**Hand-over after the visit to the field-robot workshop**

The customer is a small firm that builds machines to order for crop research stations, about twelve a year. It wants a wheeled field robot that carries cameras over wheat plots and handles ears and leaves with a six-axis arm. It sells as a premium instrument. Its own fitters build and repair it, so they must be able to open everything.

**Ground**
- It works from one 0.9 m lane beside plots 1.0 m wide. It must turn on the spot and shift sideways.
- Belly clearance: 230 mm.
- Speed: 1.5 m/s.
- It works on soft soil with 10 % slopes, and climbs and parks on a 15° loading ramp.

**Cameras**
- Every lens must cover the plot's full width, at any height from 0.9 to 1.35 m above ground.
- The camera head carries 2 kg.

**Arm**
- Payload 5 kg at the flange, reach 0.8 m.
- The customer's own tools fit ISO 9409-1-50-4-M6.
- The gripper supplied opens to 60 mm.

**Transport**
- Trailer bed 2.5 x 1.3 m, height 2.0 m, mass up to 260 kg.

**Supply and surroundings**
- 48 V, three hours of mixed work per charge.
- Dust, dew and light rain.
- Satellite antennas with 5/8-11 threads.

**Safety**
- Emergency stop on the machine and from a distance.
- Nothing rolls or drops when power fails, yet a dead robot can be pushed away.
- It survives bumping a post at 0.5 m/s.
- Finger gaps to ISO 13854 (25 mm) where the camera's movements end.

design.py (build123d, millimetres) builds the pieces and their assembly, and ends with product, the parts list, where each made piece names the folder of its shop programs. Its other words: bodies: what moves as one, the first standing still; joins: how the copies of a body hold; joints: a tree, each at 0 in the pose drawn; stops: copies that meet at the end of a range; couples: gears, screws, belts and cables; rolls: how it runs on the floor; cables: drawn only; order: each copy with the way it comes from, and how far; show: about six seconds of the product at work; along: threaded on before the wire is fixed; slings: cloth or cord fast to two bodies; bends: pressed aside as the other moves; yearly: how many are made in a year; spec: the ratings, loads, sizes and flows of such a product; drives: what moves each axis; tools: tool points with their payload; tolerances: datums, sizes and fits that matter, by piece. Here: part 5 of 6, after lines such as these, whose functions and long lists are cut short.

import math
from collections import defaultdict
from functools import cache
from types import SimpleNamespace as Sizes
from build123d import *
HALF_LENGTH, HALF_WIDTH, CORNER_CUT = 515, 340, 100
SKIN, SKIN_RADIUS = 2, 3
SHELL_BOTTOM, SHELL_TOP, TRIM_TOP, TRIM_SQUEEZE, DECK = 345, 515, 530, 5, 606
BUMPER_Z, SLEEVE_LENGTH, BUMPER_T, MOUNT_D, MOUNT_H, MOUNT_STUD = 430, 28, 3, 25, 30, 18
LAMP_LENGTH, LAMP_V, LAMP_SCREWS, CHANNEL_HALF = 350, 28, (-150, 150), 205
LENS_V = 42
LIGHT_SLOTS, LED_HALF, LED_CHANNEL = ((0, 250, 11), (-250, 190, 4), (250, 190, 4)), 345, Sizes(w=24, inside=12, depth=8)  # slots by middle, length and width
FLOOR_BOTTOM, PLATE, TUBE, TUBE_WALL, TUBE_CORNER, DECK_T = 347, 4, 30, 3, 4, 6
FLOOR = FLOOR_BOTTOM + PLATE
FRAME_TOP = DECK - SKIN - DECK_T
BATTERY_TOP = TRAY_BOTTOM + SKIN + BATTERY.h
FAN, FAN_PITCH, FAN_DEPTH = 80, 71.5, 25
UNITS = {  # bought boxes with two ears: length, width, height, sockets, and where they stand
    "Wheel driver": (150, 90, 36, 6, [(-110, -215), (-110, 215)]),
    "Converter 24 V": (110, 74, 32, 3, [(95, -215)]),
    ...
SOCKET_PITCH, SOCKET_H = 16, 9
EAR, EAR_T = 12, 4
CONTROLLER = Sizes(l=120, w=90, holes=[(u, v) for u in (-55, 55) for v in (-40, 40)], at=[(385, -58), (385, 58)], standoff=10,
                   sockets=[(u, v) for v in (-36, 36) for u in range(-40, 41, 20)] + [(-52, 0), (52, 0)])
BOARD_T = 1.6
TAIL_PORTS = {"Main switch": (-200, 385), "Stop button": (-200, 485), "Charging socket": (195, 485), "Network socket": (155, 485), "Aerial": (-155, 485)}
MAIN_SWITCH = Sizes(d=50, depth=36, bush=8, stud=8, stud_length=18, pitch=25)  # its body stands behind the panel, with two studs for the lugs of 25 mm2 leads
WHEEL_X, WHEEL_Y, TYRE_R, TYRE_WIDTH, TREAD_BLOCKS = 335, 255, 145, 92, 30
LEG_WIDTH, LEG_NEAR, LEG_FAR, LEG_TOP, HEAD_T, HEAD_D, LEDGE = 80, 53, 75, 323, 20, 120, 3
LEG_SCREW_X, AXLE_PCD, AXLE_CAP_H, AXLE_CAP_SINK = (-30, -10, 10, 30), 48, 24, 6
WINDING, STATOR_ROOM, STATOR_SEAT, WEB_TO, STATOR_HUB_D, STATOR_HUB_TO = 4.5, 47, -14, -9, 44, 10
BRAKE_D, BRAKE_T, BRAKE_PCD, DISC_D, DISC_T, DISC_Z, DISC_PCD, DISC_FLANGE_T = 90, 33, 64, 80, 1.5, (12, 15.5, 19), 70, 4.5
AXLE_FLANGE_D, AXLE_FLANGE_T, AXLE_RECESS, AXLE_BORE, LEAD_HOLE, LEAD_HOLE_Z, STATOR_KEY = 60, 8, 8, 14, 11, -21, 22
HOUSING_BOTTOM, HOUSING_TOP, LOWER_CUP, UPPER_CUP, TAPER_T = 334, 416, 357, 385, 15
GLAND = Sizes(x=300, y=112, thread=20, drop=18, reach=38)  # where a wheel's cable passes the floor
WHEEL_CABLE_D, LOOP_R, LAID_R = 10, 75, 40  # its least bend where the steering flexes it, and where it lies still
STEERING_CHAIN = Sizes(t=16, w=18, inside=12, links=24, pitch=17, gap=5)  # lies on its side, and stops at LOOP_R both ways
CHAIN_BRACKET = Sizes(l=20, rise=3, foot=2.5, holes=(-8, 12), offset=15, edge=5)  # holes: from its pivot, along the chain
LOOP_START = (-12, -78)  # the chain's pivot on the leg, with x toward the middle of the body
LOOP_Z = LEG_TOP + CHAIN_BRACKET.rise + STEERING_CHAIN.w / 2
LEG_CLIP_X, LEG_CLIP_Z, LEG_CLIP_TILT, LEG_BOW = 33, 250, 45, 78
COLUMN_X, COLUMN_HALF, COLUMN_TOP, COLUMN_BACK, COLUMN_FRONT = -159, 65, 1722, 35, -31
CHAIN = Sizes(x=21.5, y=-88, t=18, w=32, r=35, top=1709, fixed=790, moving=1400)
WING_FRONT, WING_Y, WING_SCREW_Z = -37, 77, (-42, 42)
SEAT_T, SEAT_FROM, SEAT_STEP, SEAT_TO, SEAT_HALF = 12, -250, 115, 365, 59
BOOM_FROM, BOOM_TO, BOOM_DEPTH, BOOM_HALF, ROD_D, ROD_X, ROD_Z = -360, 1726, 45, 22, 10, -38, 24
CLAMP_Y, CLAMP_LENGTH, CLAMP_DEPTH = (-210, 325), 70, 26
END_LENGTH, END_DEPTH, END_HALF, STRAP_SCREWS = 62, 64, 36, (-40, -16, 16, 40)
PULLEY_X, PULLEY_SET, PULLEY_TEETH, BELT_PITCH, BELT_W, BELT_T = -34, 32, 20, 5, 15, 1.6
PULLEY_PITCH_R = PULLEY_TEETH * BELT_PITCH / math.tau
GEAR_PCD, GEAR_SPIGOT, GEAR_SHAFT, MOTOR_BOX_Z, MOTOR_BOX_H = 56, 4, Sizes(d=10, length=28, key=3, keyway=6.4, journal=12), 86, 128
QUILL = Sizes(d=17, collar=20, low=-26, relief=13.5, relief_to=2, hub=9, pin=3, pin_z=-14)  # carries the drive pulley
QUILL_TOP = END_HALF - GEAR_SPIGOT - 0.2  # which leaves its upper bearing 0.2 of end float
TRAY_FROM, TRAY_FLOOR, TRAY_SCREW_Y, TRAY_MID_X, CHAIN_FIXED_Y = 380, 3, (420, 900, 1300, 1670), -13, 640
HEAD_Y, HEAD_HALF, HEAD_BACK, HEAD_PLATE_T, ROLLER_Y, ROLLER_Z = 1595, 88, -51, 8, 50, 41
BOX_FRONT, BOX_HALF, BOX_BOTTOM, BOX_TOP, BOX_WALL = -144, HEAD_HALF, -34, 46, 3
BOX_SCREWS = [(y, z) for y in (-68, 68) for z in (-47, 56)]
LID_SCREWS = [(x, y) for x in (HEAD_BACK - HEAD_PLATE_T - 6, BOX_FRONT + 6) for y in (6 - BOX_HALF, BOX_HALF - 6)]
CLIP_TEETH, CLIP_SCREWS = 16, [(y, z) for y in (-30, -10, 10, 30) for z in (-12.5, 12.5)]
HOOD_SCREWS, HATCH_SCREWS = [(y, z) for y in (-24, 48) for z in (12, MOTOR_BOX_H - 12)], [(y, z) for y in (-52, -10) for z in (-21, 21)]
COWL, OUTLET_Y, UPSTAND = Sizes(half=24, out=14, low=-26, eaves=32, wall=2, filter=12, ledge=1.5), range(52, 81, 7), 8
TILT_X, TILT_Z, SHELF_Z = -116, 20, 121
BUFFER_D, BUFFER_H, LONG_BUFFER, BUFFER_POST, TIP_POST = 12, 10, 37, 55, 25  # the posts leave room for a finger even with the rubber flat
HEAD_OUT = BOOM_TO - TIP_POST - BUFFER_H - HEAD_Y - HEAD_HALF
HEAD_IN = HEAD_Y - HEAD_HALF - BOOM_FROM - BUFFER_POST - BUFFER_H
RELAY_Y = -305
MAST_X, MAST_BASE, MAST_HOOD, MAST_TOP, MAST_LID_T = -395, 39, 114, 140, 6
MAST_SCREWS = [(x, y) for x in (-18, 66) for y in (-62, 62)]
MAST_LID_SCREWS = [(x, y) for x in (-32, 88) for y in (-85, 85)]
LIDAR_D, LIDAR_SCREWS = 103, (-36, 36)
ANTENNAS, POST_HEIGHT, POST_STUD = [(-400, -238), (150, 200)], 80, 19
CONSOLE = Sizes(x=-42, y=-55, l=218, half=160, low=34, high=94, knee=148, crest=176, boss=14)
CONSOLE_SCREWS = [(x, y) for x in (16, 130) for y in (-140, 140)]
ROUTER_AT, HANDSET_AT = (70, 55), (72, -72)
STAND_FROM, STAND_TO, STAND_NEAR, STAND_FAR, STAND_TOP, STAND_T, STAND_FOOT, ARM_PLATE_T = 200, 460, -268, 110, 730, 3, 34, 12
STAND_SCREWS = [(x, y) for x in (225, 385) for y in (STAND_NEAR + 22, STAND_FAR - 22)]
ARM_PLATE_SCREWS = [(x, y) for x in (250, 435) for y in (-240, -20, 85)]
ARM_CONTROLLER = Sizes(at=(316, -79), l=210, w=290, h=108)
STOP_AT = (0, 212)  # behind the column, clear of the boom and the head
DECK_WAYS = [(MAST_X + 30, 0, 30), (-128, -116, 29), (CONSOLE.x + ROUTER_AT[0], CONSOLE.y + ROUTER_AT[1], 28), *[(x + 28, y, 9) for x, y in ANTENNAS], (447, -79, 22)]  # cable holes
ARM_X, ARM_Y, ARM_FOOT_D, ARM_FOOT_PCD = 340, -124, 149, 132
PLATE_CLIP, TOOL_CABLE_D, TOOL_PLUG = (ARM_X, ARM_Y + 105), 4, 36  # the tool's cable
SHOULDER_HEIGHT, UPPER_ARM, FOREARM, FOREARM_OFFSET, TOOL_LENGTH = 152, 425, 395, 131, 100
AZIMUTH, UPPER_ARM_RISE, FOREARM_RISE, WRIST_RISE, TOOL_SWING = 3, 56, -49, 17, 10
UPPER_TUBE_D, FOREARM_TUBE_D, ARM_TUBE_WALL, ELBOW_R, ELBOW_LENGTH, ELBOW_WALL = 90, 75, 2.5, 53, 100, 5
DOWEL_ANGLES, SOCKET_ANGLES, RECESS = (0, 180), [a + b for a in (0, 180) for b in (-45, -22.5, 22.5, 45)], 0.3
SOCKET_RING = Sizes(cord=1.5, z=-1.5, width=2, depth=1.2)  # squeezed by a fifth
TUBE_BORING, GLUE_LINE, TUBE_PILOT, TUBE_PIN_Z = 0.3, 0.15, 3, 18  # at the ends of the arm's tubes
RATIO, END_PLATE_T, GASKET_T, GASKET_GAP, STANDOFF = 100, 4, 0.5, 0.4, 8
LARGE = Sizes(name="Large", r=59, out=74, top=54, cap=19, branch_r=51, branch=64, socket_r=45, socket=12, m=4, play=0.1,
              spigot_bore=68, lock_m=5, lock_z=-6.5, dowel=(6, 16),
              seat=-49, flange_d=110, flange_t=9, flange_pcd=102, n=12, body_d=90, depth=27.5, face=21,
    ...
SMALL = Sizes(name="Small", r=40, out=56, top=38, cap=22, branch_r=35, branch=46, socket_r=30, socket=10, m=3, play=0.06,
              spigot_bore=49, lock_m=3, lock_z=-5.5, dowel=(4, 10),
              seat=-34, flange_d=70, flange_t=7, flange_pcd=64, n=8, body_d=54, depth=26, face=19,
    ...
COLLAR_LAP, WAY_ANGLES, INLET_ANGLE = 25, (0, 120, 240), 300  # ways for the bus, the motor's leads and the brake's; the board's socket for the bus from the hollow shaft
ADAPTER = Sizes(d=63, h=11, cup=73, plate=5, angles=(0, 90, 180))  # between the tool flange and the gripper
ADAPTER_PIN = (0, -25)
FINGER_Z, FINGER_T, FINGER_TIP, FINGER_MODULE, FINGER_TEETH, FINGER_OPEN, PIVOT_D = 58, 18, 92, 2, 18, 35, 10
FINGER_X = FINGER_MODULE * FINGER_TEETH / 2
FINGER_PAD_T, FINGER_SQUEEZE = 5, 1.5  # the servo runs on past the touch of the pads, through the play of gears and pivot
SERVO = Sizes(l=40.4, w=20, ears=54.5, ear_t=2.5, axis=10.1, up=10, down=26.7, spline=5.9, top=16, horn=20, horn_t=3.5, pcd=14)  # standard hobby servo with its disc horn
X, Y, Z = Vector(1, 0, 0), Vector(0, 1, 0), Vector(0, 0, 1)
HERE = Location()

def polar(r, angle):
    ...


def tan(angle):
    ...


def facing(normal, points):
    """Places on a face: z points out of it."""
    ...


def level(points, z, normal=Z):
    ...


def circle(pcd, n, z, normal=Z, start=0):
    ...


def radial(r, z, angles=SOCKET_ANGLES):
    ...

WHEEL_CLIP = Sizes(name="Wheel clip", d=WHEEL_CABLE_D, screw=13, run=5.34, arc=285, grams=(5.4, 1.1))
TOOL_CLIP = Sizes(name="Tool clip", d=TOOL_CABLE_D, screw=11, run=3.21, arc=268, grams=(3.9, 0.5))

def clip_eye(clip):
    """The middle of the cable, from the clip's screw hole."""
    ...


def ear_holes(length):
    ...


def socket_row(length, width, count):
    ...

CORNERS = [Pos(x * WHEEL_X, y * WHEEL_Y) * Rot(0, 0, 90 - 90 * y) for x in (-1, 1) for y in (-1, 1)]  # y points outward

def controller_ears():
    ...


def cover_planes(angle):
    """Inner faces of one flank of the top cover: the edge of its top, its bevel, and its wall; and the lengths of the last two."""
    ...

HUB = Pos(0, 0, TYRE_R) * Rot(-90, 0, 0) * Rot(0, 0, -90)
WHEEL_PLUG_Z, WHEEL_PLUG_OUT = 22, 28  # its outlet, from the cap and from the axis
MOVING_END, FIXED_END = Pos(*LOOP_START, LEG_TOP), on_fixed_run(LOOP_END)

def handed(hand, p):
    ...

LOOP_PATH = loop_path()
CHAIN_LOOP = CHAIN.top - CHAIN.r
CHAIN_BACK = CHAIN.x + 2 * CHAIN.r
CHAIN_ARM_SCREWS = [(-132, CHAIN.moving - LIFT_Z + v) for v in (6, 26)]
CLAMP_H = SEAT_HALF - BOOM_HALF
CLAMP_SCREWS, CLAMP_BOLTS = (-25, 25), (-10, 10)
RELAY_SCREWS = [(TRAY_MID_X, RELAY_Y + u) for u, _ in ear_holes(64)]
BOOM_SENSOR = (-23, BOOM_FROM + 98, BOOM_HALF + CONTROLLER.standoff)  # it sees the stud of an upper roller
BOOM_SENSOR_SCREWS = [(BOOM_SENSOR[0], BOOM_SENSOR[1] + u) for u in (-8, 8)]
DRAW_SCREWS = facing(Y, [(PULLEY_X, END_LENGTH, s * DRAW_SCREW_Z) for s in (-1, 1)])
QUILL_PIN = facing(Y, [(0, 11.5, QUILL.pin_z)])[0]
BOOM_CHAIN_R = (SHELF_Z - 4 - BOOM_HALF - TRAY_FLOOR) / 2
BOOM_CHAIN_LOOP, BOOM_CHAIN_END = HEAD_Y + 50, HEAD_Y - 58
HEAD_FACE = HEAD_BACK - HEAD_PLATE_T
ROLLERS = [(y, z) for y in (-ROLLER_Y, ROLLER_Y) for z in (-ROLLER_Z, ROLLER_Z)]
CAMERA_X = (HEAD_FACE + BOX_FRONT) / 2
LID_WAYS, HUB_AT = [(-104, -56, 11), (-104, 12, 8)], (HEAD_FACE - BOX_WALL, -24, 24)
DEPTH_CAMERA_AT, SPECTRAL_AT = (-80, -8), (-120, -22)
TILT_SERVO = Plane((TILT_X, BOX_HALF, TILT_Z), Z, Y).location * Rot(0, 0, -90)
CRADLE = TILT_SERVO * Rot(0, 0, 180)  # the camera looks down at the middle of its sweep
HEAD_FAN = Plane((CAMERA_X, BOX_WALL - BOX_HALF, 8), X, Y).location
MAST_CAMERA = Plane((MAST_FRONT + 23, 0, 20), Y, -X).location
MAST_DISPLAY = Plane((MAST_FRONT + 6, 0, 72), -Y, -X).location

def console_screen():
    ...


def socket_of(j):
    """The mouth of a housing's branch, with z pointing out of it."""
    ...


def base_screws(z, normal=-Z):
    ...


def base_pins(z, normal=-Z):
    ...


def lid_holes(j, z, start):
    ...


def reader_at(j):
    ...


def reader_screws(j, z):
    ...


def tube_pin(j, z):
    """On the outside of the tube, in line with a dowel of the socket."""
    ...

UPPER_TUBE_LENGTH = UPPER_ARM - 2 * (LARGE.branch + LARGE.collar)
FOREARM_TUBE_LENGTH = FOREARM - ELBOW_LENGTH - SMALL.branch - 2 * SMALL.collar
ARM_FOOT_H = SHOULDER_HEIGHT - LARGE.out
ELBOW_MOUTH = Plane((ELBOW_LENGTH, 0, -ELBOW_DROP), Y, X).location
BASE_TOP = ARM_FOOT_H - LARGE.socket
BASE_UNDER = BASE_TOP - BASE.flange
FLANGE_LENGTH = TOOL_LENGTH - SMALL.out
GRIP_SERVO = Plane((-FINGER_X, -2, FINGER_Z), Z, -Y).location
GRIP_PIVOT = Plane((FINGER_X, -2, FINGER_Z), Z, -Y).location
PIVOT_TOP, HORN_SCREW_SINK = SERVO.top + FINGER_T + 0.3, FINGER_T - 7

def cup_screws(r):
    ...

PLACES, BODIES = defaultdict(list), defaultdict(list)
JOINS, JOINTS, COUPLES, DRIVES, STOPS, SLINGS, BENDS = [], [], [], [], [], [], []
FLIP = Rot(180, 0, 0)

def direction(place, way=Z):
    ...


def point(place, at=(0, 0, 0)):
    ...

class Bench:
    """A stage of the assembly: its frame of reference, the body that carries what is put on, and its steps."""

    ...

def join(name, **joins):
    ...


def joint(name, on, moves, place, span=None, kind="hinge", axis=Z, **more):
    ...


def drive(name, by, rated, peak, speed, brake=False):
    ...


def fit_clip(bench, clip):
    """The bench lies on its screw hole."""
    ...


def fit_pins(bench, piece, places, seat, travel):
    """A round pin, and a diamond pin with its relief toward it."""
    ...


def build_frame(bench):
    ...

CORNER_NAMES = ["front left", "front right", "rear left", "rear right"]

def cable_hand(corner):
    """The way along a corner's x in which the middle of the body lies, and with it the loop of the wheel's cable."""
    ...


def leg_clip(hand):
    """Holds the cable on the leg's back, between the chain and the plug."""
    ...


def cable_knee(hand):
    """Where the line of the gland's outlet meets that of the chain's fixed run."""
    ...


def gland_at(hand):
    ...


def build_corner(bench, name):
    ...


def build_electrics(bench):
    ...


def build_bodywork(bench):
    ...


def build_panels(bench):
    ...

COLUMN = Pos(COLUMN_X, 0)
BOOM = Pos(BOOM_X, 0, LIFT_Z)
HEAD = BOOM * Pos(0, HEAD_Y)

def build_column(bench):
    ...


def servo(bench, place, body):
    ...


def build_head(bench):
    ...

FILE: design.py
def close_head(bench):
    """Once the belt is threaded: its ends are clamped from the front, and the camera box goes over them."""
    bench.put("Belt pad", way=-X, travel=20)
    bench.screws("Countersunk", 3, 12, facing(-X, [(HEAD_FACE, y, z) for y, z in CLIP_SCREWS]))
    box = bench.aside()
    case = box.put("Camera box")
    for piece, (x, y) in (("Depth camera", DEPTH_CAMERA_AT), ("Multispectral camera", SPECTRAL_AT)):
        box.put(piece, Pos(x, y, BOX_BOTTOM) * Rot(0, 0, 90) * FLIP, -Z, 30)
        box.screws("Button", 3, 8, level([(x, y + v) for v in (-22.5, 22.5)], BOX_BOTTOM + BOX_WALL))
    box.step([box.copy("Head fan", HEAD_FAN)], path=[[0, 20, 0], [0, 0, 70]])
    box.screws("Button", 3, 10, [HEAD_FAN * p for p in circle(32 * math.sqrt(2), 4, -BOX_WALL, -Z, 45)])
    box.put("Fan filter", Pos(CAMERA_X, -BOX_HALF - (COWL.out - COWL.wall) / 2, COWL.low + COWL.ledge), -Z, 20)
    join(box.step([box.copy("Camera hub", Pos(*HUB_AT))], path=[[-12, 0, 0], [0, 0, 60]])[0], glue=case)
    tilt = servo(box, TILT_SERVO, "camera")
    camera = box.at(CRADLE, "camera")
    camera.put("Camera cradle", travel=20)
    camera.screws("Button", 3, 6, circle(SERVO.pcd, 4, SERVO.top + 3))
    camera.put("Colour camera", Plane((0, -15, 40), X, Y).location, Y, 40)
    camera.screws("Button", 3, 8, facing(-Y, [(u, -19, 40) for u in (-10, 10)]))
    bench.bring("camera box", box, -X, 30)
    bench.screws("Button", 4, 10, facing(-X, [(HEAD_FACE - BOX_WALL, y, z) for y, z in BOX_SCREWS]))
    bench.put("Camera gasket", Pos(0, 0, BOX_TOP - GASKET_GAP), travel=30)
    lid = bench.aside()
    top = lid.put("Camera lid")
    for x, y, d in LID_WAYS:
        lid.put(f"Grommet {d}", Pos(x, y, BOX_TOP), travel=15, press=top)
    bench.bring("camera lid", lid, path=[[0, 0, 3], [-100, 0, 0]])
    bench.screws("Tapping", 2.9, 9.5, level(LID_SCREWS, BOX_TOP + BOX_WALL))
    joint("camera tilt", "head", "camera", bench.frame * TILT_SERVO, (-90, 90))
    drive("camera tilt", tilt, 1, 3, 300)


def build_boom(bench):
    bench = bench.at(BOOM, "lift")
    seat = bench.aside()
    seat.put("Boom seat")
    seat.put("Chain arm", BOOM.inverse() * COLUMN, X, 30)
    seat.screws("Cap", 5, 12, facing(X, [(SEAT_T + 3, y, z) for y, z in CHAIN_ARM_SCREWS]))
    bench.bring("boom seat", seat, Z, 400)
    bench.screws("Cap", 8, 25, facing(-X, [(0, s * WING_Y, z) for s in (-1, 1) for z in WING_SCREW_Z]))
    boom = bench.aside()
    profile = boom.put("Boom profile")
    rods = boom.each("Guide rod", [Pos(ROD_X, BOOM_TO, s * ROD_Z) * Rot(90, 0, 0) for s in (-1, 1)], Y, BOOM_TO - BOOM_FROM + 10, crimp=profile)
    head = boom.aside(Pos(0, HEAD_Y), "head")
    plate, clip, rollers = build_head(head)
    boom.bring("head", head, Y, 245)
    buffers = []
    for piece, y, way in (("Drive housing", BOOM_FROM, -1), ("Idler housing", BOOM_TO, 1)):
        end = boom.aside(Pos(0, y))
        end.put(piece)
        stop = end.at(facing(Y * -way, [(HEAD_BACK - HEAD_PLATE_T / 2, 0, 28)])[0])
        post, length = ("Buffer post", BUFFER_POST) if way < 0 else ("Tip post", TIP_POST)
        stop.put(post, travel=15)
        buffers.append(stop.put("Boom buffer", Pos(0, 0, length), travel=15))
        if way > 0:
            end.unit([("Idler sleeve", "lift"), ("Idler pulley", "idler")], Pos(PULLEY_X, PULLEY_SET), -Y, 70)
            end.put("Idler axle", Pos(PULLEY_X, PULLEY_SET), travel=80)
            end.screws("Button", 4, 35, DRAW_SCREWS)
        boom.bring(piece.lower(), end, Y * way, 30)
        boom.put("End strap", Plane((0, y, 0), Y, X).location, X, 20)
        boom.screws("Button", 5, 10, facing(X, [(PLATE, y + u, 0) for u in STRAP_SCREWS]))
    axis = Pos(PULLEY_X, BOOM_FROM - PULLEY_SET)
    spindle = boom.aside(axis, "drive pulley")
    quill = spindle.put("Pulley quill")
    pulley = spindle.put("Drive pulley", way=-Z, travel=50)
    spindle.put("Pulley pin", QUILL_PIN * Pos(0, 0, -22.5), Y, 30, press=[quill, pulley])
    for number, z, way in (("6903", QUILL.low, -Z), ("6203", QUILL_TOP - 12, Z)):
        join(spindle.bearing(number, Pos(0, 0, z), "drive pulley", "lift", way)[0], press=quill)
    boom.bring("drive pulley", spindle, Z, 70)
    motor = boom.at(axis).unit([("Traverse motor", "lift"), ("Traverse shaft", "drive pulley")], Pos(0, 0, END_HALF))
    boom.at(axis).screws("Cap", 4, 16, circle(GEAR_PCD, 4, END_HALF + 8, start=45))
    belt = boom.step([boom.copy("Belt", Pos(PULLEY_X, (BOOM_FROM + BOOM_TO) / 2))], in_place="threaded")[0]
    close_head(boom.at(Pos(0, HEAD_Y), "head"))
    boom.put("Drive hatch", Pos(0, BOOM_FROM), -X, 15)
    boom.screws("Button", 3, 6, facing(-X, [(-END_DEPTH - SKIN, BOOM_FROM + y, z) for y, z in HATCH_SCREWS]))
    hood = boom.at(axis * Pos(0, 0, MOTOR_BOX_Z))
    hood.put("Motor hood", travel=140)
    hood.put("Hood cover", way=-X, travel=15)
    hood.screws("Tapping", 2.9, 9.5, facing(-X, [(-34 - SKIN, y, z) for y, z in HOOD_SCREWS]))
    boom.at(axis).screws("Button", 4, 8, level([(0, -14), (0, 14)], MOTOR_BOX_Z + MOTOR_BOX_H - 2))
    boom.each(f"Standoff M3x{CONTROLLER.standoff}", level(BOOM_SENSOR_SCREWS, BOOM_HALF), travel=20)
    boom.put("Zero sensor", Pos(*BOOM_SENSOR), travel=20)
    boom.screws("Button", 3, 10, level(BOOM_SENSOR_SCREWS, BOOM_SENSOR[2] + 6))
    boom.put("Relay box", Pos(TRAY_MID_X, RELAY_Y, -BOOM_HALF) * Rot(0, 0, -90) * FLIP, -Z)
    boom.screws("Cap", 4, 10, level(RELAY_SCREWS, -BOOM_HALF - EAR_T, -Z))
    clamps = [(y, s * (BOOM_HALF + CLAMP_H / 2)) for y in CLAMP_Y for s in (-1, 1)]
    boom.each("Boom clamp", [Pos(0, y, z) for y, z in clamps], X, 40)
    boom.put("Cable duct", Pos(0, 0, SEAT_HALF), travel=40)
    bolts = [(TRAY_MID_X, y + u) for y in CLAMP_Y for u in CLAMP_BOLTS]
    boom.screws("Cap", 5, 45, level(bolts, SEAT_HALF + TRAY_FLOOR) + level(bolts, -SEAT_HALF, -Z))
    boom.put("Chain tray", Pos(0, 0, BOOM_HALF), X, 40)
    boom.screws("Countersunk", 3, 10, level([(TRAY_MID_X, y) for y in TRAY_SCREW_Y], BOOM_HALF + TRAY_FLOOR))
    bench.bring("boom", boom, -X, 90)
    bench.screws("Cap", 5, 30, facing(-X, [(6 - CLAMP_DEPTH, y + u, z) for y, z in clamps for u in CLAMP_SCREWS]))
    chain = bench.step([bench.copy("Boom chain", Plane((TRAY_MID_X, BOOM_CHAIN_LOOP, BOOM_HALF + TRAY_FLOOR + BOOM_CHAIN_R), Z, -X).location)], in_place="threaded")[0]
    bench.screws("Button", 3, 10, level([(TRAY_MID_X + v, CHAIN_FIXED_Y - 11) for v in (-6, 6)], BOOM_HALF + TRAY_FLOOR + 2))
    moving, tab = bench.at(body="head"), [(TRAY_MID_X + v, BOOM_CHAIN_END - 11) for v in (-6, 6)]
    moving.screws("Button", 3, 10, level(tab, SHELF_Z))
    moving.each("Nut M3", level(tab, SHELF_Z - 6, -Z), -Z, 10)
    SLINGS.append([chain, "lift", "head"])
    fixed = Bench(COLUMN, "chassis", bench.steps)
    chain = fixed.step([fixed.copy("Lift chain", Pos(CHAIN.x + CHAIN.r, CHAIN.y, CHAIN_LOOP) * Rot(90, 0, 0))], in_place="threaded")[0]
    fixed.screws("Button", 3, 8, facing(X, [(CHAIN.x + 2, CHAIN.y + v, CHAIN.fixed - 11) for v in (-6, 6)]))
    fixed.each("Nut M3", facing(-X, [(CHAIN.x - SKIN, CHAIN.y + v, CHAIN.fixed - 11) for v in (-6, 6)]), -X, 10)
    fixed.at(body="lift").screws("Button", 3, 5, facing(-X, [(CHAIN_BACK - 2, CHAIN.y + v, CHAIN.moving - 11) for v in (-6, 6)]))
    SLINGS.append([chain, "chassis", "lift"])
    joint("traverse", "lift", "head", HEAD * Pos(ROD_X, 0), (-HEAD_IN, HEAD_OUT), "slide", Y)
    joint("drive pulley", "lift", "drive pulley", BOOM * axis)
    joint("idler", "lift", "idler", BOOM * Pos(PULLEY_X, BOOM_TO + PULLEY_SET))
    COUPLES.append({"follows": "drive pulley", "drive": "traverse", "ratio": -math.degrees(1 / PULLEY_PITCH_R), "between": [pulley, clip], "belt": belt})
    COUPLES.append({"follows": "idler", "drive": "drive pulley", "between": ["Idler pulley-1", pulley], "belt": belt})
    COUPLES.extend({"follows": f"roller {k}", "drive": "traverse", "between": [rollers[k - 1], rods[z > 0]], "friction": True} for k, (_, z) in enumerate(ROLLERS, 1))
    STOPS.extend([{"joint": "traverse", "at": at, "between": [plate, buffer]} for at, buffer in zip((-HEAD_IN, HEAD_OUT), buffers)])
    drive("traverse", motor, 180, 540, 500, True)


MAST = Pos(MAST_X, 0, DECK)
DESK = Pos(CONSOLE.x, CONSOLE.y, DECK)


def build_deck(bench):
    mast = bench.at(MAST)
    front = mast.aside()
    housing = front.put("Lidar housing")
    front.put("Depth camera", MAST_CAMERA, -X, 40)
    front.screws("Button", 3, 8, [MAST_CAMERA * p for p in level([(-22.5, 0), (22.5, 0)], -3, -Z)])
    join(front.unit([("Display bezel", None), ("Display glass", None)], MAST_DISPLAY, -X, 20)[0], glue=housing)
    mast.bring("lidar housing", front, Z, 30)
    mast.screws("Cap", 4, 12, level(MAST_SCREWS, 4))
    lidar = mast.aside(Pos(0, 0, MAST_TOP))
    lidar.put("Lidar plate")
    lidar.unit([(f"Lidar {part}", None) for part in ("base", "window", "top")], Pos(0, 0, MAST_LID_T), Z, 20)
    lidar.screws("Cap", 5, 12, level([(0, y) for y in LIDAR_SCREWS], 0, -Z))
    mast.bring("lidar", lidar, Z, 30)
    mast.screws("Tapping", 2.9, 16, level(MAST_LID_SCREWS, MAST_TOP + MAST_LID_T))
    for x, y in ANTENNAS:
        bench.put("Antenna post", Pos(x, y, DECK), travel=25)
        bench.step([bench.copy("Lock nut M8", Pos(x, y, FRAME_TOP) * FLIP)], path=[[0, 0, -120], [0, math.copysign(200, y), 0]])
        bench.unit([("Antenna base", None), ("Antenna dome", None)], Pos(x, y, DECK + POST_HEIGHT), Z, 30)
    controller = bench.at(Pos(*ARM_CONTROLLER.at, DECK))
    controller.put("Arm controller", travel=30)
    controller.screws("Cap", 4, 12, level(controller_ears(), EAR_T))
    stand = bench.aside()
    stand.each("Press nut M6", level(ARM_PLATE_SCREWS, STAND_TOP - STAND_T, -Z), -Z, 10, press=stand.put("Arm stand"))
    bench.bring("arm stand", stand, Z, 130)
    bench.screws("Cap", 6, 12, level(STAND_SCREWS, DECK + STAND_T), 140)
    desk = bench.at(DESK)
    console = desk.put("Console", travel=40)
    desk.screws("Cap", 4, 12, level(CONSOLE_SCREWS, 4))
    desk.at(console_screen()).put("Console screen", travel=15, glue=console)
    router = desk.at(Pos(*ROUTER_AT, CONSOLE.low) * Rot(0, 0, 90))
    router.put("Router", travel=20)
    router.screws("Tapping", 2.9, 16, level(ear_holes(80), EAR_T))
    desk.put("Handset", Pos(*HANDSET_AT, CONSOLE.low), travel=20, rests=console)


def arm_frames():
    ahead, aside = Vector(*polar(1, AZIMUTH)), Vector(*polar(1, AZIMUTH + 90))
    rising = lambda angle: ahead * polar(1, angle)[0] + Z * polar(1, angle)[1]
    upper, fore, wrist = rising(UPPER_ARM_RISE), rising(FOREARM_RISE), rising(WRIST_RISE)
    tool = rising(WRIST_RISE - 90) * polar(1, TOOL_SWING)[0] - aside * polar(1, TOOL_SWING)[1]
    first = Vector(ARM_X, ARM_Y, STAND_TOP + ARM_PLATE_T + SHOULDER_HEIGHT)
    second = first + aside * (LARGE.branch + LARGE.out)
    third = second + upper * UPPER_ARM
    fourth = third - aside * FOREARM_OFFSET + fore * FOREARM
    fifth = fourth + aside * (SMALL.branch + SMALL.out)
    sixth = fifth + wrist * (SMALL.branch + SMALL.out)
    frames = [(first, aside, Z), (second, upper, aside), (third, -upper, aside), (fourth, -fore, -aside), (fifth, -aside, -wrist), (sixth, -wrist, -tool)]
    return [Plane(*f).location for f in frames], Plane(third - aside * LARGE.out, fore, aside).location


HOUSINGS, ELBOW = arm_frames()
ARM_FOOT = Pos(ARM_X, ARM_Y, STAND_TOP + ARM_PLATE_T)
FLANGE = HOUSINGS[5] * Pos(0, 0, -SMALL.out)
TOOL = FLANGE * Pos(0, 0, -FLANGE_LENGTH) * FLIP
# each joint: size, the socket that its hub sits in, the bodies of hub and housing, its range about its zero, and where it stands in that range
ARM_JOINTS = [(LARGE, ARM_FOOT * Pos(0, 0, ARM_FOOT_H), "chassis", "shoulder", (-175, 175), AZIMUTH),
              (LARGE, HOUSINGS[0] * socket_of(LARGE), "shoulder", "upper arm", (-265, 85), -UPPER_ARM_RISE),
              (LARGE, ELBOW, "forearm", "upper arm", (-160, 160), UPPER_ARM_RISE - FOREARM_RISE),
              (SMALL, HOUSINGS[4] * socket_of(SMALL), "wrist 1", "forearm", (-85, 265), WRIST_RISE - FOREARM_RISE + 90),
              (SMALL, HOUSINGS[5] * socket_of(SMALL), "wrist 2", "wrist 1", (-175, 175), TOOL_SWING - 90),
              (SMALL, FLANGE, "tool", "wrist 2", (-175, 175), 0)]


def tie_at(frame, z, angle):
    """On a link that lies along z, with the cable at that angle."""
    return frame * Rot(0, 0, angle) * Pos(0, 0, z)


UPPER_AXIS, FOREARM_AXIS = HOUSINGS[1] * socket_of(LARGE), ELBOW * ELBOW_MOUTH
# the ties of the tool's cable, from the foot outward: piece, the diameter and the copy that it goes round, body, and place, with z the way that the cable runs
TIES = [("Shoulder tie", 2 * LARGE.r, "Large housing-1", "shoulder", tie_at(HOUSINGS[0], -64, -42)),
        ("Upper arm tie", UPPER_TUBE_D, "Upper tube-1", "upper arm", tie_at(UPPER_AXIS, 70, 160)),
        ("Upper arm tie", UPPER_TUBE_D, "Upper tube-1", "upper arm", tie_at(UPPER_AXIS, 200, 195)),
        ("Forearm tie", FOREARM_TUBE_D, "Forearm tube-1", "forearm", tie_at(FOREARM_AXIS, 110, 185)),
        ("Forearm tie", FOREARM_TUBE_D, "Forearm tube-1", "forearm", tie_at(FOREARM_AXIS, 210, 185)),
        ("Wrist tie", 2 * SMALL.r, "Small housing-2", "wrist 1", tie_at(HOUSINGS[4], -46, 135) * FLIP),
        ("Wrist tie", 2 * SMALL.r, "Small housing-3", "wrist 2", tie_at(HOUSINGS[5], -46, 270) * FLIP),
        ("Flange tie", 2 * SMALL.r - 4, "Tool flange-1", "tool", tie_at(TOOL, -22, 90))]
TOOL_CLIP_AT = Pos(*PLATE_CLIP, STAND_TOP + ARM_PLATE_T) * Rot(0, 0, -90)
TOOL_PLUG_AT = TOOL * Pos(0, 47, 38)


def spigot_ring(bench, j, carrier):
    bench.put(f"{j.name} socket ring", Pos(0, 0, SOCKET_RING.z), -Z, 20, press=carrier)

def build_joint(k):
    j, mouth, output, body, (least, most), angle = ARM_JOINTS[k]
    name, rotor, size = f"J{k + 1}", f"J{k + 1} rotor", j.name
    bench = Bench(HOUSINGS[k], body)
    hub = Bench(mouth, output, bench.steps)
    housing = bench.put(f"{size} housing")
    stator = bench.put(f"{size} stator", Pos(0, 0, j.stack_at), Z, j.top + 20, glue=housing)
    gear, seat = bench.aside(), Pos(0, 0, j.seat)
    case, driven, wave = gear.step([gear.copy(f"{size} reducer case", seat), hub.copy(f"{size} reducer output", Pos(0, 0, j.out + j.seat)), gear.copy(f"{size} reducer input", seat, rotor)])
    turning = gear.at(body=rotor)
    spindle = turning.aside()
    shaft = spindle.put(f"{size} rotor shaft")
    steady, sleeve_ring = spindle.bearing("6703" if j is LARGE else "6700", Pos(0, 0, j.steady_at), output, rotor, -Z, 50)
    join(sleeve_ring, press=shaft)
    turning.bring(f"{name} rotor shaft", spindle, Z, 20)
    turning.screws("Cap", 3, 35 if j is LARGE else 20, circle(j.input_pcd, 3, j.hub_top))
    magnets = turning.put(f"{size} rotor", Pos(0, 0, j.stack_at), Z, j.top + 25, glue=shaft)
    bench.bring(f"{name} reducer", gear, -Z, j.out + j.top + 15)
    bench.screws("Cap", j.m, 4 * j.m, circle(j.flange_pcd, j.n, j.seat - j.flange_t, -Z, 180 / j.n))
    bench.put(f"{size} seal", Pos(0, 0, 1.5 - j.out), -Z, 15, press=housing)
    core = hub.aside()
    flange = core.put(f"{size} hub")
    tube = core.put(f"{size} cable tube", Pos(0, 0, j.out), Z, 20, glue=flange)
    core.put(f"{size} bus socket", way=-Z, travel=20, glue=flange)
    spigot_ring(core, j, flange)
    hub.bring(f"{name} hub", core, -Z, j.out + j.top + 20)
    join(steady, glue=tube)
    hub.screws("Cap", j.m, 12 if j is LARGE else 10, circle(j.output_pcd, j.n, -2, -Z, 180 / j.n))
    back = bench.aside(Pos(0, 0, j.top))
    plate = back.put(f"{size} bearing plate")
    inner, outer = back.bearing("6805" if j is LARGE else "6802", Pos(0, 0, -j.spigot), rotor, body, -Z)
    join(outer, press=plate)
    join(inner, glue=shaft)  # low-strength compound, as under the encoder's rings, so that the plate and the brake can be pulled
    back.each(f"{size} cable bush", level([polar(j.way, a) for a in WAY_ANGLES], 0), travel=15, glue=plate)
    back.unit([(f"{size} brake", body), (f"{size} brake disc", rotor)], Pos(0, 0, -j.spigot), -Z, 20)
    back.screws("Countersunk", 3, 14 if j is LARGE else 12, circle(j.brake_pcd, 3, END_PLATE_T, start=60))
    bench.put(f"{size} gasket", Pos(0, 0, j.top), travel=25)
    bench.bring(f"{name} bearing plate", back, Z, 50)
    top = bench.at(Pos(0, 0, j.top + END_PLATE_T))
    top.screws("Countersunk", 3, 10, lid_holes(j, 0, 30))
    top.at(body=rotor).put(f"{size} motor ring", travel=15, glue=shaft)
    top.at(body=output).put(f"{size} output ring", travel=15, glue=tube)
    top.each(f"Standoff M3x{STANDOFF}", circle(j.board_pcd, 3, 0, start=90), travel=15)
    top.put("Encoder reader", reader_at(j), travel=15)
    top.screws("Button", 3, 6, reader_screws(j, 2))
    top.put(f"{size} driver board", Pos(0, 0, STANDOFF), travel=15)
    top.screws("Button", 3, 6, circle(j.board_pcd, 3, STANDOFF + BOARD_T, start=90))
    top.put(f"{size} gasket", travel=20)
    top.put(f"{size} cap", Pos(0, 0, GASKET_GAP), travel=25)
    top.screws("Cap", 3, 16, lid_holes(j, GASKET_GAP + 5, 90))
    joint(name, *((output, body) if k < 2 else (body, output)), mouth, (least - angle, most - angle))
    joint(rotor, body, rotor, HOUSINGS[k])
    COUPLES.append({"follows": rotor, "drive": name, "ratio": RATIO if k < 2 else -RATIO, "between": [wave, case if k < 2 else driven], "unit": True})
    # Rated and peak are the reducer's limits for the average and for starting; at 65 % the motors give 156 and 32 N m all day.
    drive(name, [stator, magnets], *((140, 204) if j is LARGE else (14, 36)), 180, True)
    return bench


def copy_at(pieces, place):
    """The copy of one of these pieces that has its origin there."""
    return next(f"{piece}-{k}" for piece in pieces for k, p in enumerate(PLACES[piece], 1) if (p.position - place.position).length < 0.01)


def close_socket(bench, j, mouth, outside, body, female):
    """Dowels and screws a spigot into the socket of the copy female."""
    wall, length = Bench(mouth, body, bench.steps), 16 if j is LARGE else 2 * round((outside - j.socket_r + 1.7 * j.lock_m) / 2)
    male = copy_at([f"{j.name} hub", f"{j.name} collar"], mouth)
    join(copy_at([f"{j.name} socket ring"], mouth * Pos(0, 0, SOCKET_RING.z)), press=female)
    for place in radial(j.spigot_bore / 2, j.lock_z, DOWEL_ANGLES):
        wall.at(place).put(f"{j.name} dowel", travel=25, press=[male, female])
    wall.screws("Countersunk", j.lock_m, length, radial(outside - RECESS, j.lock_z), 25)


def build_tube(j, start, piece, length, body):
    bench = Bench(start, body)
    tube = bench.put(piece, Pos(0, 0, j.collar))
    far = Pos(0, 0, length + 2 * j.collar) * FLIP
    for end in (bench, bench.at(far)):
        if j is LARGE:
            end.put("Tube band", Pos(0, 0, j.collar), -Z, 30, glue=tube)
        collar = end.put(f"{j.name} collar", way=-Z, glue=tube)
        end.at(tube_pin(j, j.collar + TUBE_PIN_Z)).put("Tube pin", Pos(0, 0, -6), travel=15, press=[tube, collar])
        spigot_ring(end, j, collar)
    return bench


def build_gripper(flange):
    flange.put("Flange pin", Pos(*ADAPTER_PIN, -6), travel=15, press="Tool flange-1")
    flange.put("Tool adapter", travel=20)
    flange.screws("Cap", 6, 12, circle(50, 4, ADAPTER.h - 6.5, start=45))
    bench = flange.aside()
    bench.put("Gripper body")
    motor = servo(bench, GRIP_SERVO, "driven finger")
    fingers = []
    for piece, place, way in (("Driven finger", GRIP_SERVO, -1), ("Idle finger", GRIP_PIVOT, 1)):
        side_bench = bench.at(place, piece.lower())
        jaw = side_bench.aside()
        fingers.append(jaw.put(piece))
        jaw.put("Finger pad", Plane((FINGER_TIP - 20, way * (FINGER_X - FINGER_PAD_T), 5), X, Y * way).location, Y * way, 15, glue=fingers[-1])
        side_bench.bring(piece.lower(), jaw, Z, 40)
    bench.at(GRIP_SERVO, "driven finger").screws("Cap", 3, 10, circle(SERVO.pcd, 4, SERVO.top + FINGER_T - HORN_SCREW_SINK))
    bench.at(GRIP_PIVOT).put("Pivot washer", Pos(0, 0, PIVOT_TOP), travel=10)
    bench.at(GRIP_PIVOT).screws("Tapping", 2.9, 9.5, [Pos(0, 0, PIVOT_TOP + 1.5)])
    flange.bring("gripper", bench, Z, 20)
    flange.screws("Button", 4, 12, cup_screws(ADAPTER.cup / 2))
    joint("gripper", "tool", "driven finger", TOOL * GRIP_SERVO, (-FINGER_SQUEEZE, FINGER_OPEN))
    joint("idle finger", "tool", "idle finger", TOOL * GRIP_PIVOT, (-FINGER_OPEN, FINGER_SQUEEZE))
    COUPLES.append({"follows": "idle finger", "drive": "gripper", "ratio": -1, "between": fingers[::-1]})
    drive("gripper", motor, 1, 3, 300)


def in_tube(j):
    """Where the bus is plugged together, in the tube just behind a joint's branch."""
    return facing(X, [(j.branch + 70, 0, j.window[0])])[0]


def build_base(bench):
    """Plate, foot and J1 are screwed together aside, the last from below through the plate."""
    base, mouth = bench.aside(), ARM_JOINTS[0][1]
    base.put("Arm plate", Pos(0, 0, STAND_TOP))
    fit_clip(base.at(TOOL_CLIP_AT), TOOL_CLIP)
    foot = base.at(ARM_FOOT)
    seat = foot.put("Arm foot", travel=20)
    foot.screws("Cap", 8, 25, circle(ARM_FOOT_PCD, 4, 14, start=45))
    fit_pins(foot, "Foot pin", base_pins(BASE_TOP - 8, Z), seat, 25)
    foot.bring("J1", build_joint(0), Z, 30)
    join(copy_at(["Large socket ring"], mouth * Pos(0, 0, SOCKET_RING.z)), press=seat)
    foot.screws("Cap", 5, 20, base_screws(BASE_UNDER))
    bench.bring("arm base", base, Z, 20)
    bench.screws("Countersunk", 6, 20, level(ARM_PLATE_SCREWS, STAND_TOP + ARM_PLATE_T))


def build_arm(bench):
    def plug(name, group, j, mouth, body, female, way=Z):
        """Pushes a group along the axis of a socket in a branch or the elbow's neck, and closes that socket."""
        Bench(mouth, body, bench.steps).bring(name, group, way, 30)
        close_socket(bench, j, mouth, j.branch_r, body, female)

    build_base(bench)
    sockets = [place * socket_of(j[0]) for place, j in zip(HOUSINGS, ARM_JOINTS)]
    plug("J2", build_joint(1), LARGE, sockets[0], "shoulder", "Large housing-1")
    plug("upper arm tube", build_tube(LARGE, sockets[1], "Upper tube", UPPER_TUBE_LENGTH, "upper arm"), LARGE, sockets[1], "upper arm", "Large housing-2")
    Bench(HOUSINGS[2], "upper arm", bench.steps).put("Tube plug", in_tube(LARGE), -X, 90)
    plug("J3", build_joint(2), LARGE, sockets[2], "upper arm", "Large housing-3", -Z)
    elbow = Bench(ELBOW, "forearm", bench.steps).put("Elbow", way=-Z, travel=30)
    close_socket(bench, LARGE, ELBOW, ELBOW_R, "forearm", elbow)
    plug("forearm tube", build_tube(SMALL, ELBOW * ELBOW_MOUTH, "Forearm tube", FOREARM_TUBE_LENGTH, "forearm"), SMALL, ELBOW * ELBOW_MOUTH, "forearm", elbow)
    Bench(HOUSINGS[3], "forearm", bench.steps).put("Wrist fuse", in_tube(SMALL), -X, 90)
    for k in (3, 4, 5):
        plug(f"J{k + 1}", build_joint(k), SMALL, sockets[k], ARM_JOINTS[k][3], f"Small housing-{k - 2}", -Z)
    flange = Bench(FLANGE, "tool", bench.steps).put("Tool flange", way=-Z, travel=30)
    close_socket(bench, SMALL, FLANGE, SMALL.r - 2, "tool", flange)
    build_gripper(Bench(TOOL, "tool", bench.steps))
    for piece, _, link, body, place in TIES:
        join(bench.step([bench.copy(piece, place, body)], in_place="tied")[0], tie=link)
    Bench(TOOL_PLUG_AT, "tool", bench.steps).put("Tool plug", way=Y, travel=30)


LINE = Bench()
build_frame(LINE)
WHEELS = [build_corner(LINE.at(place), name) for place, name in zip(CORNERS, CORNER_NAMES)]
for stage in (build_electrics, build_bodywork, build_column, build_boom, build_deck, build_arm, build_panels):
    stage(LINE)

# ================================================================ cables
# Rails
#   48 V          battery (30 Ah) -> main switch (250 A) -> fuse box (125 A, slow) -> both converters and the contactors, on 25 mm2; the charging socket feeds the battery at 15 A.
#                 The lower controller keeps the lasting draw under 90 A; all peaks together are 202 A for 3 s, which battery, fuse, switch and contactors bear
#   minus         battery -> the minus bars of the fuse box and the drive fuse block; every supply cable from there on has both cores
#   48 V drives   two contactors in series -> drive fuse block -> two wheel drivers (60 A peak each), lift driver (30 A), arm controller (20 A), steering (4 x 5 A), boom (12 A).
#                 The second contactor closes first, the precharge relay bridges the first with 22 ohm for a second (2.2 A), and then that closes.
#                 The brake chopper lies unfused on the block's studs, and holds this bus to 56 V when the contactors are open or the battery is full (2.6 kW; the hubs return 2.5 at most)
#   24 V, 15 A    converter -> low-voltage fuse block -> computer (5 A fuse), lower controller (3 A), platform controller and through it the boom (3 A),
#                 and through the safety relay the brakes of wheels and lift (5 A fuse, 3.7 A)
#   12 V, 15 A    converter -> low-voltage fuse block -> lidar and status display (3 A), router and screen (3 A)
#   CAN           one line of 9 m, in and out at each node, with 120 ohm switched in at its two ends and nowhere else: traverse motor (end), relay box, platform controller, lift driver,
#                 computer, lower controller, left wheel driver, right wheel driver, and the steering motors rear right, front right, front left and rear left (end)
# Drives and sensors
#   hub motors, their brakes and encoders    wheel driver, channels A and B: a 10 mm continuous-flex PUR hybrid cable (3 x 2.5 mm2 and 12 signal cores; rated for 5 million
#                                            strokes in a chain at 7.5 diameters, and 4 diameters at rest) through a gland, the steering chain and a clip to the
#                                            plug on the axle cap; loose leads from there through the hollow axle
#   steering motors and their encoders       own drives, chained on 48 V and CAN
#   lift motor, brake and encoder            lift driver
#   traverse motor, brake and encoder        own drive, from the relay box, which also reads the boom's zero sensor; supply and data climb the lift chain
#   three cameras, tilt servo and head fan   camera hub, from the relay box through the boom chain
#   J1 to J6: motor, brake, two encoders     the driver board in each joint (17 A in J1 to J3, 4.5 A in the wrist), with a keyed socket for each lead; 48 V and bus run from
#                                            board to board through the hollow shafts (to J3 two 1.5 mm2 PTFE cores and a pair, beyond it 0.5 mm2 and a 7.5 A fuse), and
#                                            part at a plug in each hub and each tube; the board pulses the brake's coil down to 24 V
#   gripper servo                            6 V output of the arm controller, by the cable outside the arm: a clip on the arm plate, ties on each link, a service loop at each
#                                            joint, and a sealed plug beside the gripper
#   lidar, front camera, inertial sensor     computer; both antennas go to the router
#   body fans, head lamp, side strips        outputs of the lower controller, which also reads the radio receiver; on the platform controller these sockets stay free
#   stop buttons (tail, far side of deck)    two loops run through both buttons and the radio receiver's stop contacts; each feeds the coil of one contactor, and the arm
#                                            controller and the safety relay read both. The relay's contacts carry the safe torque off inputs and the brakes' 24 V to the wheel
#                                            and lift drivers, so a stop drops those brakes whatever the bus or the firmware does. The lower controller checks the mirror contacts
#                                            before each start; all brakes close without power
CABLES = []
POWER, DATA = "red rubber", "grey rubber"


def course(radius, *runs):
    """Runs are (body, frame, corners); the corners are rounded as widely as their legs allow, up to that radius."""
    corners = [(body, Vector(point(frame, tuple(p)))) for body, frame, points in runs for p in points]
    legs = [b - a for (_, a), (_, b) in zip(corners, corners[1:])]
    ways = [leg.normalized() for leg in legs]
    turns = [0, *[tan(a.get_angle(b) / 2) for a, b in zip(ways, ways[1:])], 0]
    through = [(*corners[0], ways[0])]
    for k, (body, p) in enumerate(corners[1:-1], 1):
        r = min(radius, *[0.98 * legs[i].length / (turns[i] + turns[i + 1] + 1e-6) for i in (k - 1, k)])
        ends = [(body, p - ways[k - 1] * r * turns[k], ways[k - 1]), (body, p + ways[k] * r * turns[k], ways[k])]
        through += ends if turns[k] > 0.01 else ends[:1]
    return through + [(*corners[-1], ways[-1])]


def lay(d, through, finish="black rubber"):
    CABLES.append({"d": d, "finish": finish, "through": [[body, [round(v, 2) for v in p], [round(v, 4) for v in way]] for body, p, way in through]})


def cable(d, *runs, finish="black rubber", widest=6):
    lay(d, course(widest * d, *runs), finish)


def plug_on(unit, k, copy=0):
    length, width, height, count, places = UNITS[unit]
    (x, y), (u, v) = places[copy], socket_row(length, width, count)[k]
    return x + u, y + v, FLOOR + height + SOCKET_H


def board_plug(board, k):
    (x, y), (u, v) = CONTROLLER.at[board], CONTROLLER.sockets[k]
    return x + u, y + v, FLOOR + CONTROLLER.standoff + BOARD_T


def overhead(start, z, *via, end=None):
    """Up from a plug, along at the height z, and up or down to the end."""
    return "chassis", HERE, [start, (*start[:2], z), *[(x, y, z) for x, y in via], *([(*end[:2], z), end] if end else [])]


def fixed(*points):
    return "chassis", HERE, points


def wire_body():
    battery, tail = (118, 60, BATTERY_TOP + 16), HALF_LENGTH
    (switch_y, switch_z), (stop_y, port_z), low_voltage = TAIL_PORTS["Main switch"], TAIL_PORTS["Stop button"], "Low-voltage fuse block"
    studs = tail - SKIN - MAIN_SWITCH.depth - MAIN_SWITCH.stud_length
    for s, run in ((-1, overhead(battery, 530, (260, -100), (345, -100), (345, switch_y + 10))), (1, overhead(plug_on("Fuse box", 0), 480, (335, -60), (335, switch_y + 15)))):
        x, y = studs - 45, switch_y + s * MAIN_SWITCH.pitch / 2
        cable(10, run, fixed((x, y, run[2][-1][2]), (x, y, switch_z), (studs, y, switch_z)), finish=POWER)
    cable(7, overhead((118, 80, battery[2]), port_z, (330, 80), (330, 195), (tail - 24, 195)), finish=POWER)
    cable(10, overhead((102, 70, battery[2]), 516, (150, 90), end=plug_on("Drive fuse block", 7)))
    cable(6, overhead((132, 70, battery[2]), 476, (160, 120), end=plug_on("Fuse box", 4)))
    cable(10, overhead(plug_on("Fuse box", 1), 460, (300, 0), end=plug_on("Contactor", 2)), finish=POWER)
    cable(10, overhead(plug_on("Contactor", 0), 500, (165, -120), end=plug_on("Contactor", 2, 1)), finish=POWER)
    cable(10, overhead(plug_on("Contactor", 0, 1), 514, (96, -100), end=plug_on("Drive fuse block", 6)), finish=POWER)
    for k in (0, 2):
        cable(3, overhead(plug_on("Precharge relay", k), 440 + 3 * k, (180, -190 - 5 * k), (180, -125 + 5 * k), end=plug_on("Contactor", k)), finish=POWER)
    cable(6, overhead(plug_on("Fuse box", 2), 470, (165, 20), (165, -180), end=plug_on("Converter 24 V", 2)), finish=POWER)
    cable(6, overhead(plug_on("Fuse box", 3), 440, (165, 112), (165, 180), end=plug_on("Converter 12 V", 2)), finish=POWER)
    for k, s in enumerate((-1, 1)):
        cable(9, overhead(plug_on("Drive fuse block", 5 * k), 482 + 30 * k, (40, s * 105), end=plug_on("Wheel driver", 3, k)), finish=POWER)
    cable(7, overhead(plug_on("Drive fuse block", 1), 494, (60, -100), end=plug_on("Lift driver", 2)), finish=POWER)
    cable(6, overhead(plug_on("Converter 24 V", 0), 466, (50, -100), (50, 100), end=plug_on(low_voltage, 5)), finish=POWER)
    cable(6, overhead(plug_on("Converter 12 V", 0), 440, end=plug_on(low_voltage, 6)), finish=POWER)
    cable(5, overhead(plug_on(low_voltage, 0), 456, (-48, 120), (-300, 120), end=plug_on("Computer", 0)), finish=POWER)
    for k in (0, 1):
        cable(5, overhead(plug_on(low_voltage, 3 + k), 452 + 6 * k, (16 * k, 125), (285, 125 - 6 * k), end=board_plug(k, 0)), finish=POWER)
    for k, (stud, z, finish) in enumerate(((6, 446, POWER), (7, 456, "black rubber"))):
        cable(6, overhead(plug_on("Drive fuse block", stud), z, (175 - 10 * k, -100), (20 - 10 * k, -258), (-100, -280 + 8 * k), end=plug_on("Brake chopper", 1 - k)), finish=finish)
    cable(5, overhead(plug_on(low_voltage, 7), 425, (30, 318), (-90, 318), end=plug_on("Safety relay", 4)), finish=POWER)
    cable(5, overhead(plug_on("Radio receiver", 4), 478, (140, 318), (-100, 318), end=plug_on("Safety relay", 3)), finish="yellow rubber")
    for k, (z, via, end) in enumerate(((454, [(-182, -100)], plug_on("Wheel driver", 4, 0)), (460, [(-166, -100), (10, -230)], plug_on("Lift driver", 4)), (428, [], plug_on("Wheel driver", 4, 1)))):
        cable(5, overhead(plug_on("Safety relay", k), z, *via, end=end), finish="yellow rubber")
    cable(4, overhead(board_plug(0, 1), 448, (280, -125), (0, -125), end=plug_on("Wheel driver", 2, 0)), finish=DATA)
    cable(4, overhead(plug_on("Wheel driver", 1, 0), 464, (-60, -100), (-60, 100), end=plug_on("Wheel driver", 1, 1)), finish=DATA)
    cable(4, overhead(board_plug(1, 1), 465, (280, -50), (20, -110), end=plug_on("Lift driver", 1)), finish=DATA)
    cable(4, overhead(plug_on("Lift driver", 3), 452, (-20, -245), (-160, -118), (-300, -100), end=plug_on("Computer", 10)), finish=DATA)
    cable(4, overhead(board_plug(0, 2), 540, (-100, -55), (-300, -55), end=plug_on("Computer", 1)), finish=DATA)
    cable(4, overhead(plug_on("Inertial sensor", 0), 445, end=plug_on("Computer", 9)), finish=DATA)
    cable(5, overhead(plug_on("Computer", 8), 522, (-250, 100), (450, 100), (450, 155)), fixed((460, 155, port_z), (tail - 28, 155, port_z)), finish=DATA)
    cable(3, overhead(plug_on("Radio receiver", 3), 545, (300, 110), (455, 110), (455, -155)), fixed((455, -155, port_z), (tail - 16, -155, port_z)))
    cable(4, overhead(board_plug(0, 3), 470, (300, 120), (170, 120), end=plug_on("Radio receiver", 2)), finish=DATA)
    cable(4, overhead(board_plug(0, 5), 440, end=plug_on("Contactor", 1)))
    cable(4, overhead(board_plug(0, 10), 446, (290, -190), end=plug_on("Contactor", 1, 1)))
    cable(4, overhead(board_plug(0, 11), 430, (390, -120), (290, -180), end=plug_on("Precharge relay", 1)))
    stop, tail_stop = (*STOP_AT, DECK - 45), lambda v: fixed((440, stop_y + v, port_z + v), (tail - 45, stop_y + v, port_z + v))
    cable(5, overhead(board_plug(0, 4), port_z + 4, (385, -130), (385, stop_y + 4)), tail_stop(4), finish="yellow rubber")
    cable(5, overhead((stop[0] + 4, *stop[1:]), 524, (100, 110), (380, -80), (395, stop_y - 4)), tail_stop(-4), finish="yellow rubber")
    cable(5, overhead((stop[0] - 4, *stop[1:]), 505, (40, 290), end=plug_on("Radio receiver", 0)), finish="yellow rubber")
    for s in (-1, 1):
        cable(3, overhead(board_plug(0, 6), 508, (200 * s + 220, 48), end=(s * (HALF_LENGTH - 18), 30, BUMPER_Z + FAN / 2)))
        strip, lead = Pos(0, 0, DECK - SKIN) * cover_planes(180 - 90 * s)[2].location * Pos(0, LENS_V), 2.5 - LED_CHANNEL.depth
        cable(3, overhead(board_plug(0, 8), 534, (270, s * 110), (270, s * 210)), ("chassis", strip, [(-s * u, 0, z) for u, z in ((270, -20), (LED_HALF + 30, -20), (LED_HALF + 30, lead), (LED_HALF, lead))]))
    lamp = Pos(0, 0, DECK - SKIN) * cover_planes(180)[2].location * Pos(0, LAMP_V)
    cable(4, overhead(board_plug(0, 7), 552, (-100, 58), (-380, 58)), ("chassis", lamp, [(0, 0, -55), (0, 0, -17)]))
    motor_x = COLUMN_X + 42
    cable(8, overhead(plug_on("Lift driver", 0), 475, (-70, -120), (-70, -64)), fixed((-70, 0, DECK - 118), (motor_x, 0, DECK - 118)), finish="orange rubber")
    x, y, _ = DECK_WAYS[5]
    back = ARM_CONTROLLER.at[0] + ARM_CONTROLLER.l / 2
    cable(8, overhead(plug_on("Drive fuse block", 2), 520, (x, y - 5)), fixed((x, y - 5, 680), (back, y - 5, 680)))
    cable(4, overhead(plug_on("Radio receiver", 1), 538, (150, 110), (370, 100), (x, y + 6)), fixed((x, y + 6, 655), (back, y + 6, 655)), finish="yellow rubber")
    cable(4, overhead(plug_on("Computer", 2), 505, (-100, -48), (x + 6, y + 2)), fixed((x + 6, y + 2, 635), (back, y + 2, 635)), finish=DATA)


def steering_loop(corner, leg, hand):
    """The cable flexes only in the chain, whose U rolls along the tray as the leg steers. From the gland to the chain it is fast to the floor,
    and from the chain down to the plug fast to the leg."""
    mouth = lambda end: handed(hand, point(end, (-CHAIN_BRACKET.l, 0, LOOP_Z - LEG_TOP)))
    feed = [point(gland_at(hand), (GLAND.reach + u, 0, -GLAND.drop)) for u in (0, 4)] + [cable_knee(hand), mouth(FIXED_END)]
    pivots = [k / STEERING_CHAIN.links for k in range(STEERING_CHAIN.links, -1, -1)]
    loop = [(leg if u < 0.25 else "chassis", point(corner, handed(hand, LOOP_PATH @ u)), direction(corner, -Vector(handed(hand, LOOP_PATH % u)))) for u in pivots]
    (x, y, z), plug, outlet = point(leg_clip(1), clip_eye(WHEEL_CLIP)), -LEG_FAR - AXLE_CAP_H - WHEEL_PLUG_Z, TYRE_R + WHEEL_PLUG_OUT
    slant = [(hand * u, y, z + (x - u) / tan(LEG_CLIP_TILT)) for u in (-LEG_BOW, x, x + LAID_R / 2)]
    down = [mouth(MOVING_END), (-hand * LEG_BOW, LOOP_START[1], LOOP_Z), *slant, (0, plug, outlet + 26), (0, plug, outlet)]
    return course(LAID_R, ("chassis", corner, feed)) + loop + course(LAID_R, (leg, corner, down))


def wire_corners():
    top, chain = HOUSING_TOP + 130, []
    for k, (place, name) in enumerate(zip(CORNERS, CORNER_NAMES)):
        sx, sy = (math.copysign(1, v) for v in tuple(place.position)[:2])
        leg, hand = f"{name} leg", cable_hand(place)
        cable(WHEEL_CABLE_D, overhead(plug_on("Wheel driver", 5 if sx > 0 else 0, int(sy > 0)), 440, (sx * 262, sy * 195), end=(sx * GLAND.x, sy * GLAND.y, FLOOR_BOTTOM + 11)))
        lay(WHEEL_CABLE_D, steering_loop(place, leg, hand))
        socket_z = 20 - LEG_FAR - AXLE_CAP_H
        for u in (-2.9, 0, 2.9):  # the phases; beside them the leads of the sensors and the brake
            cable(2.8, (leg, place * HUB, [(u, -3, socket_z), (u, -3, LEAD_HOLE_Z + 1.5), (u, STATOR_ROOM, LEAD_HOLE_Z + 1.5)]), finish=POWER, widest=3)
        cable(3, (leg, place * HUB, [(-1.6, 0.5, socket_z), (-1.6, 0.5, LEAD_HOLE_Z - 2), (-1.6, STATOR_ROOM, LEAD_HOLE_Z - 2)]), finish=DATA, widest=3)
        cable(2.4, (leg, place * HUB, [(1.6, 0.5, socket_z), (1.6, 0.5, LEAD_HOLE_Z - 2), (1.6, BRAKE_PCD / 2, LEAD_HOLE_Z - 2), (1.6, BRAKE_PCD / 2, WEB_TO)]), widest=3)
        chain.append((sx * WHEEL_X, sy * (WHEEL_Y - 28.5), sx, sy))
    for (x0, y0, sx, sy), (x1, y1, tx, ty) in zip([chain[i] for i in (2, 0, 1)], [chain[i] for i in (0, 1, 3)]):
        inward = 42 if sx != tx else 30
        cable(6, fixed((x0, y0, top - 14), (x0, y0 - sy * inward, top - 14 * (sx != tx)), (x1, y1 - ty * inward, top - 14 * (sx == tx)), (x1, y1, top)) if sx != tx else fixed((x0, y0, top - 28), (x1, y1, top - 28)))
    x, y, _, _ = chain[2]
    cable(6, overhead(plug_on("Drive fuse block", 3), 470, (x, -100), (x, y)), finish=POWER)
    cable(4, overhead(plug_on("Wheel driver", 2, 1), 496, (-60, 240), (WHEEL_X - 80, WHEEL_Y), (WHEEL_X - 28.5, WHEEL_Y)), finish=DATA)


def wire_deck():
    x, y, _ = DECK_WAYS[0]
    cable(6, overhead(plug_on("Computer", 4), 480, end=(x, y - 3, DECK + MAST_TOP + MAST_LID_T)), finish=DATA)
    cable(4, overhead(plug_on("Low-voltage fuse block", 1), 490, (-32, 110), (-300, 120), end=(x, y + 4, DECK + MAST_TOP + MAST_LID_T)), finish=POWER)
    for k, place in ((5, MAST_CAMERA), (6, MAST_DISPLAY)):
        u, z = x - 8, DECK + place.position.Z
        cable(4, overhead(plug_on("Computer", k), 500, (u, 10 * k - 55)), fixed((u, 10 * k - 55, z), (u - 40, 0, z), point(MAST * place)), finish=DATA)
    x, y, _ = DECK_WAYS[2]
    router = DECK + CONSOLE.low
    for (ax, ay, _), s in zip(DECK_WAYS[3:5], (-1, 1)):
        cable(3, overhead((ax, ay, DECK + POST_HEIGHT + 20), 560, (ax - 8, s * 185), (ax - 8, s * 90), (x - 60, s * 90), end=(x, y + 7 * s, router)))
    cable(5, overhead(plug_on("Computer", 7), 515, (-100, 50), end=(x - 6, y, router)), finish=DATA)
    cable(4, overhead(plug_on("Low-voltage fuse block", 2), 500, end=(x + 2, y, router)), finish=POWER)
    cable(3, fixed((x + 8, y, router), (x + 8, y, DECK + 12)), ("chassis", DESK, [(195, 0, 12)]), ("chassis", DESK * console_screen(), [(0, 0, -30), (0, 0, 0)]))
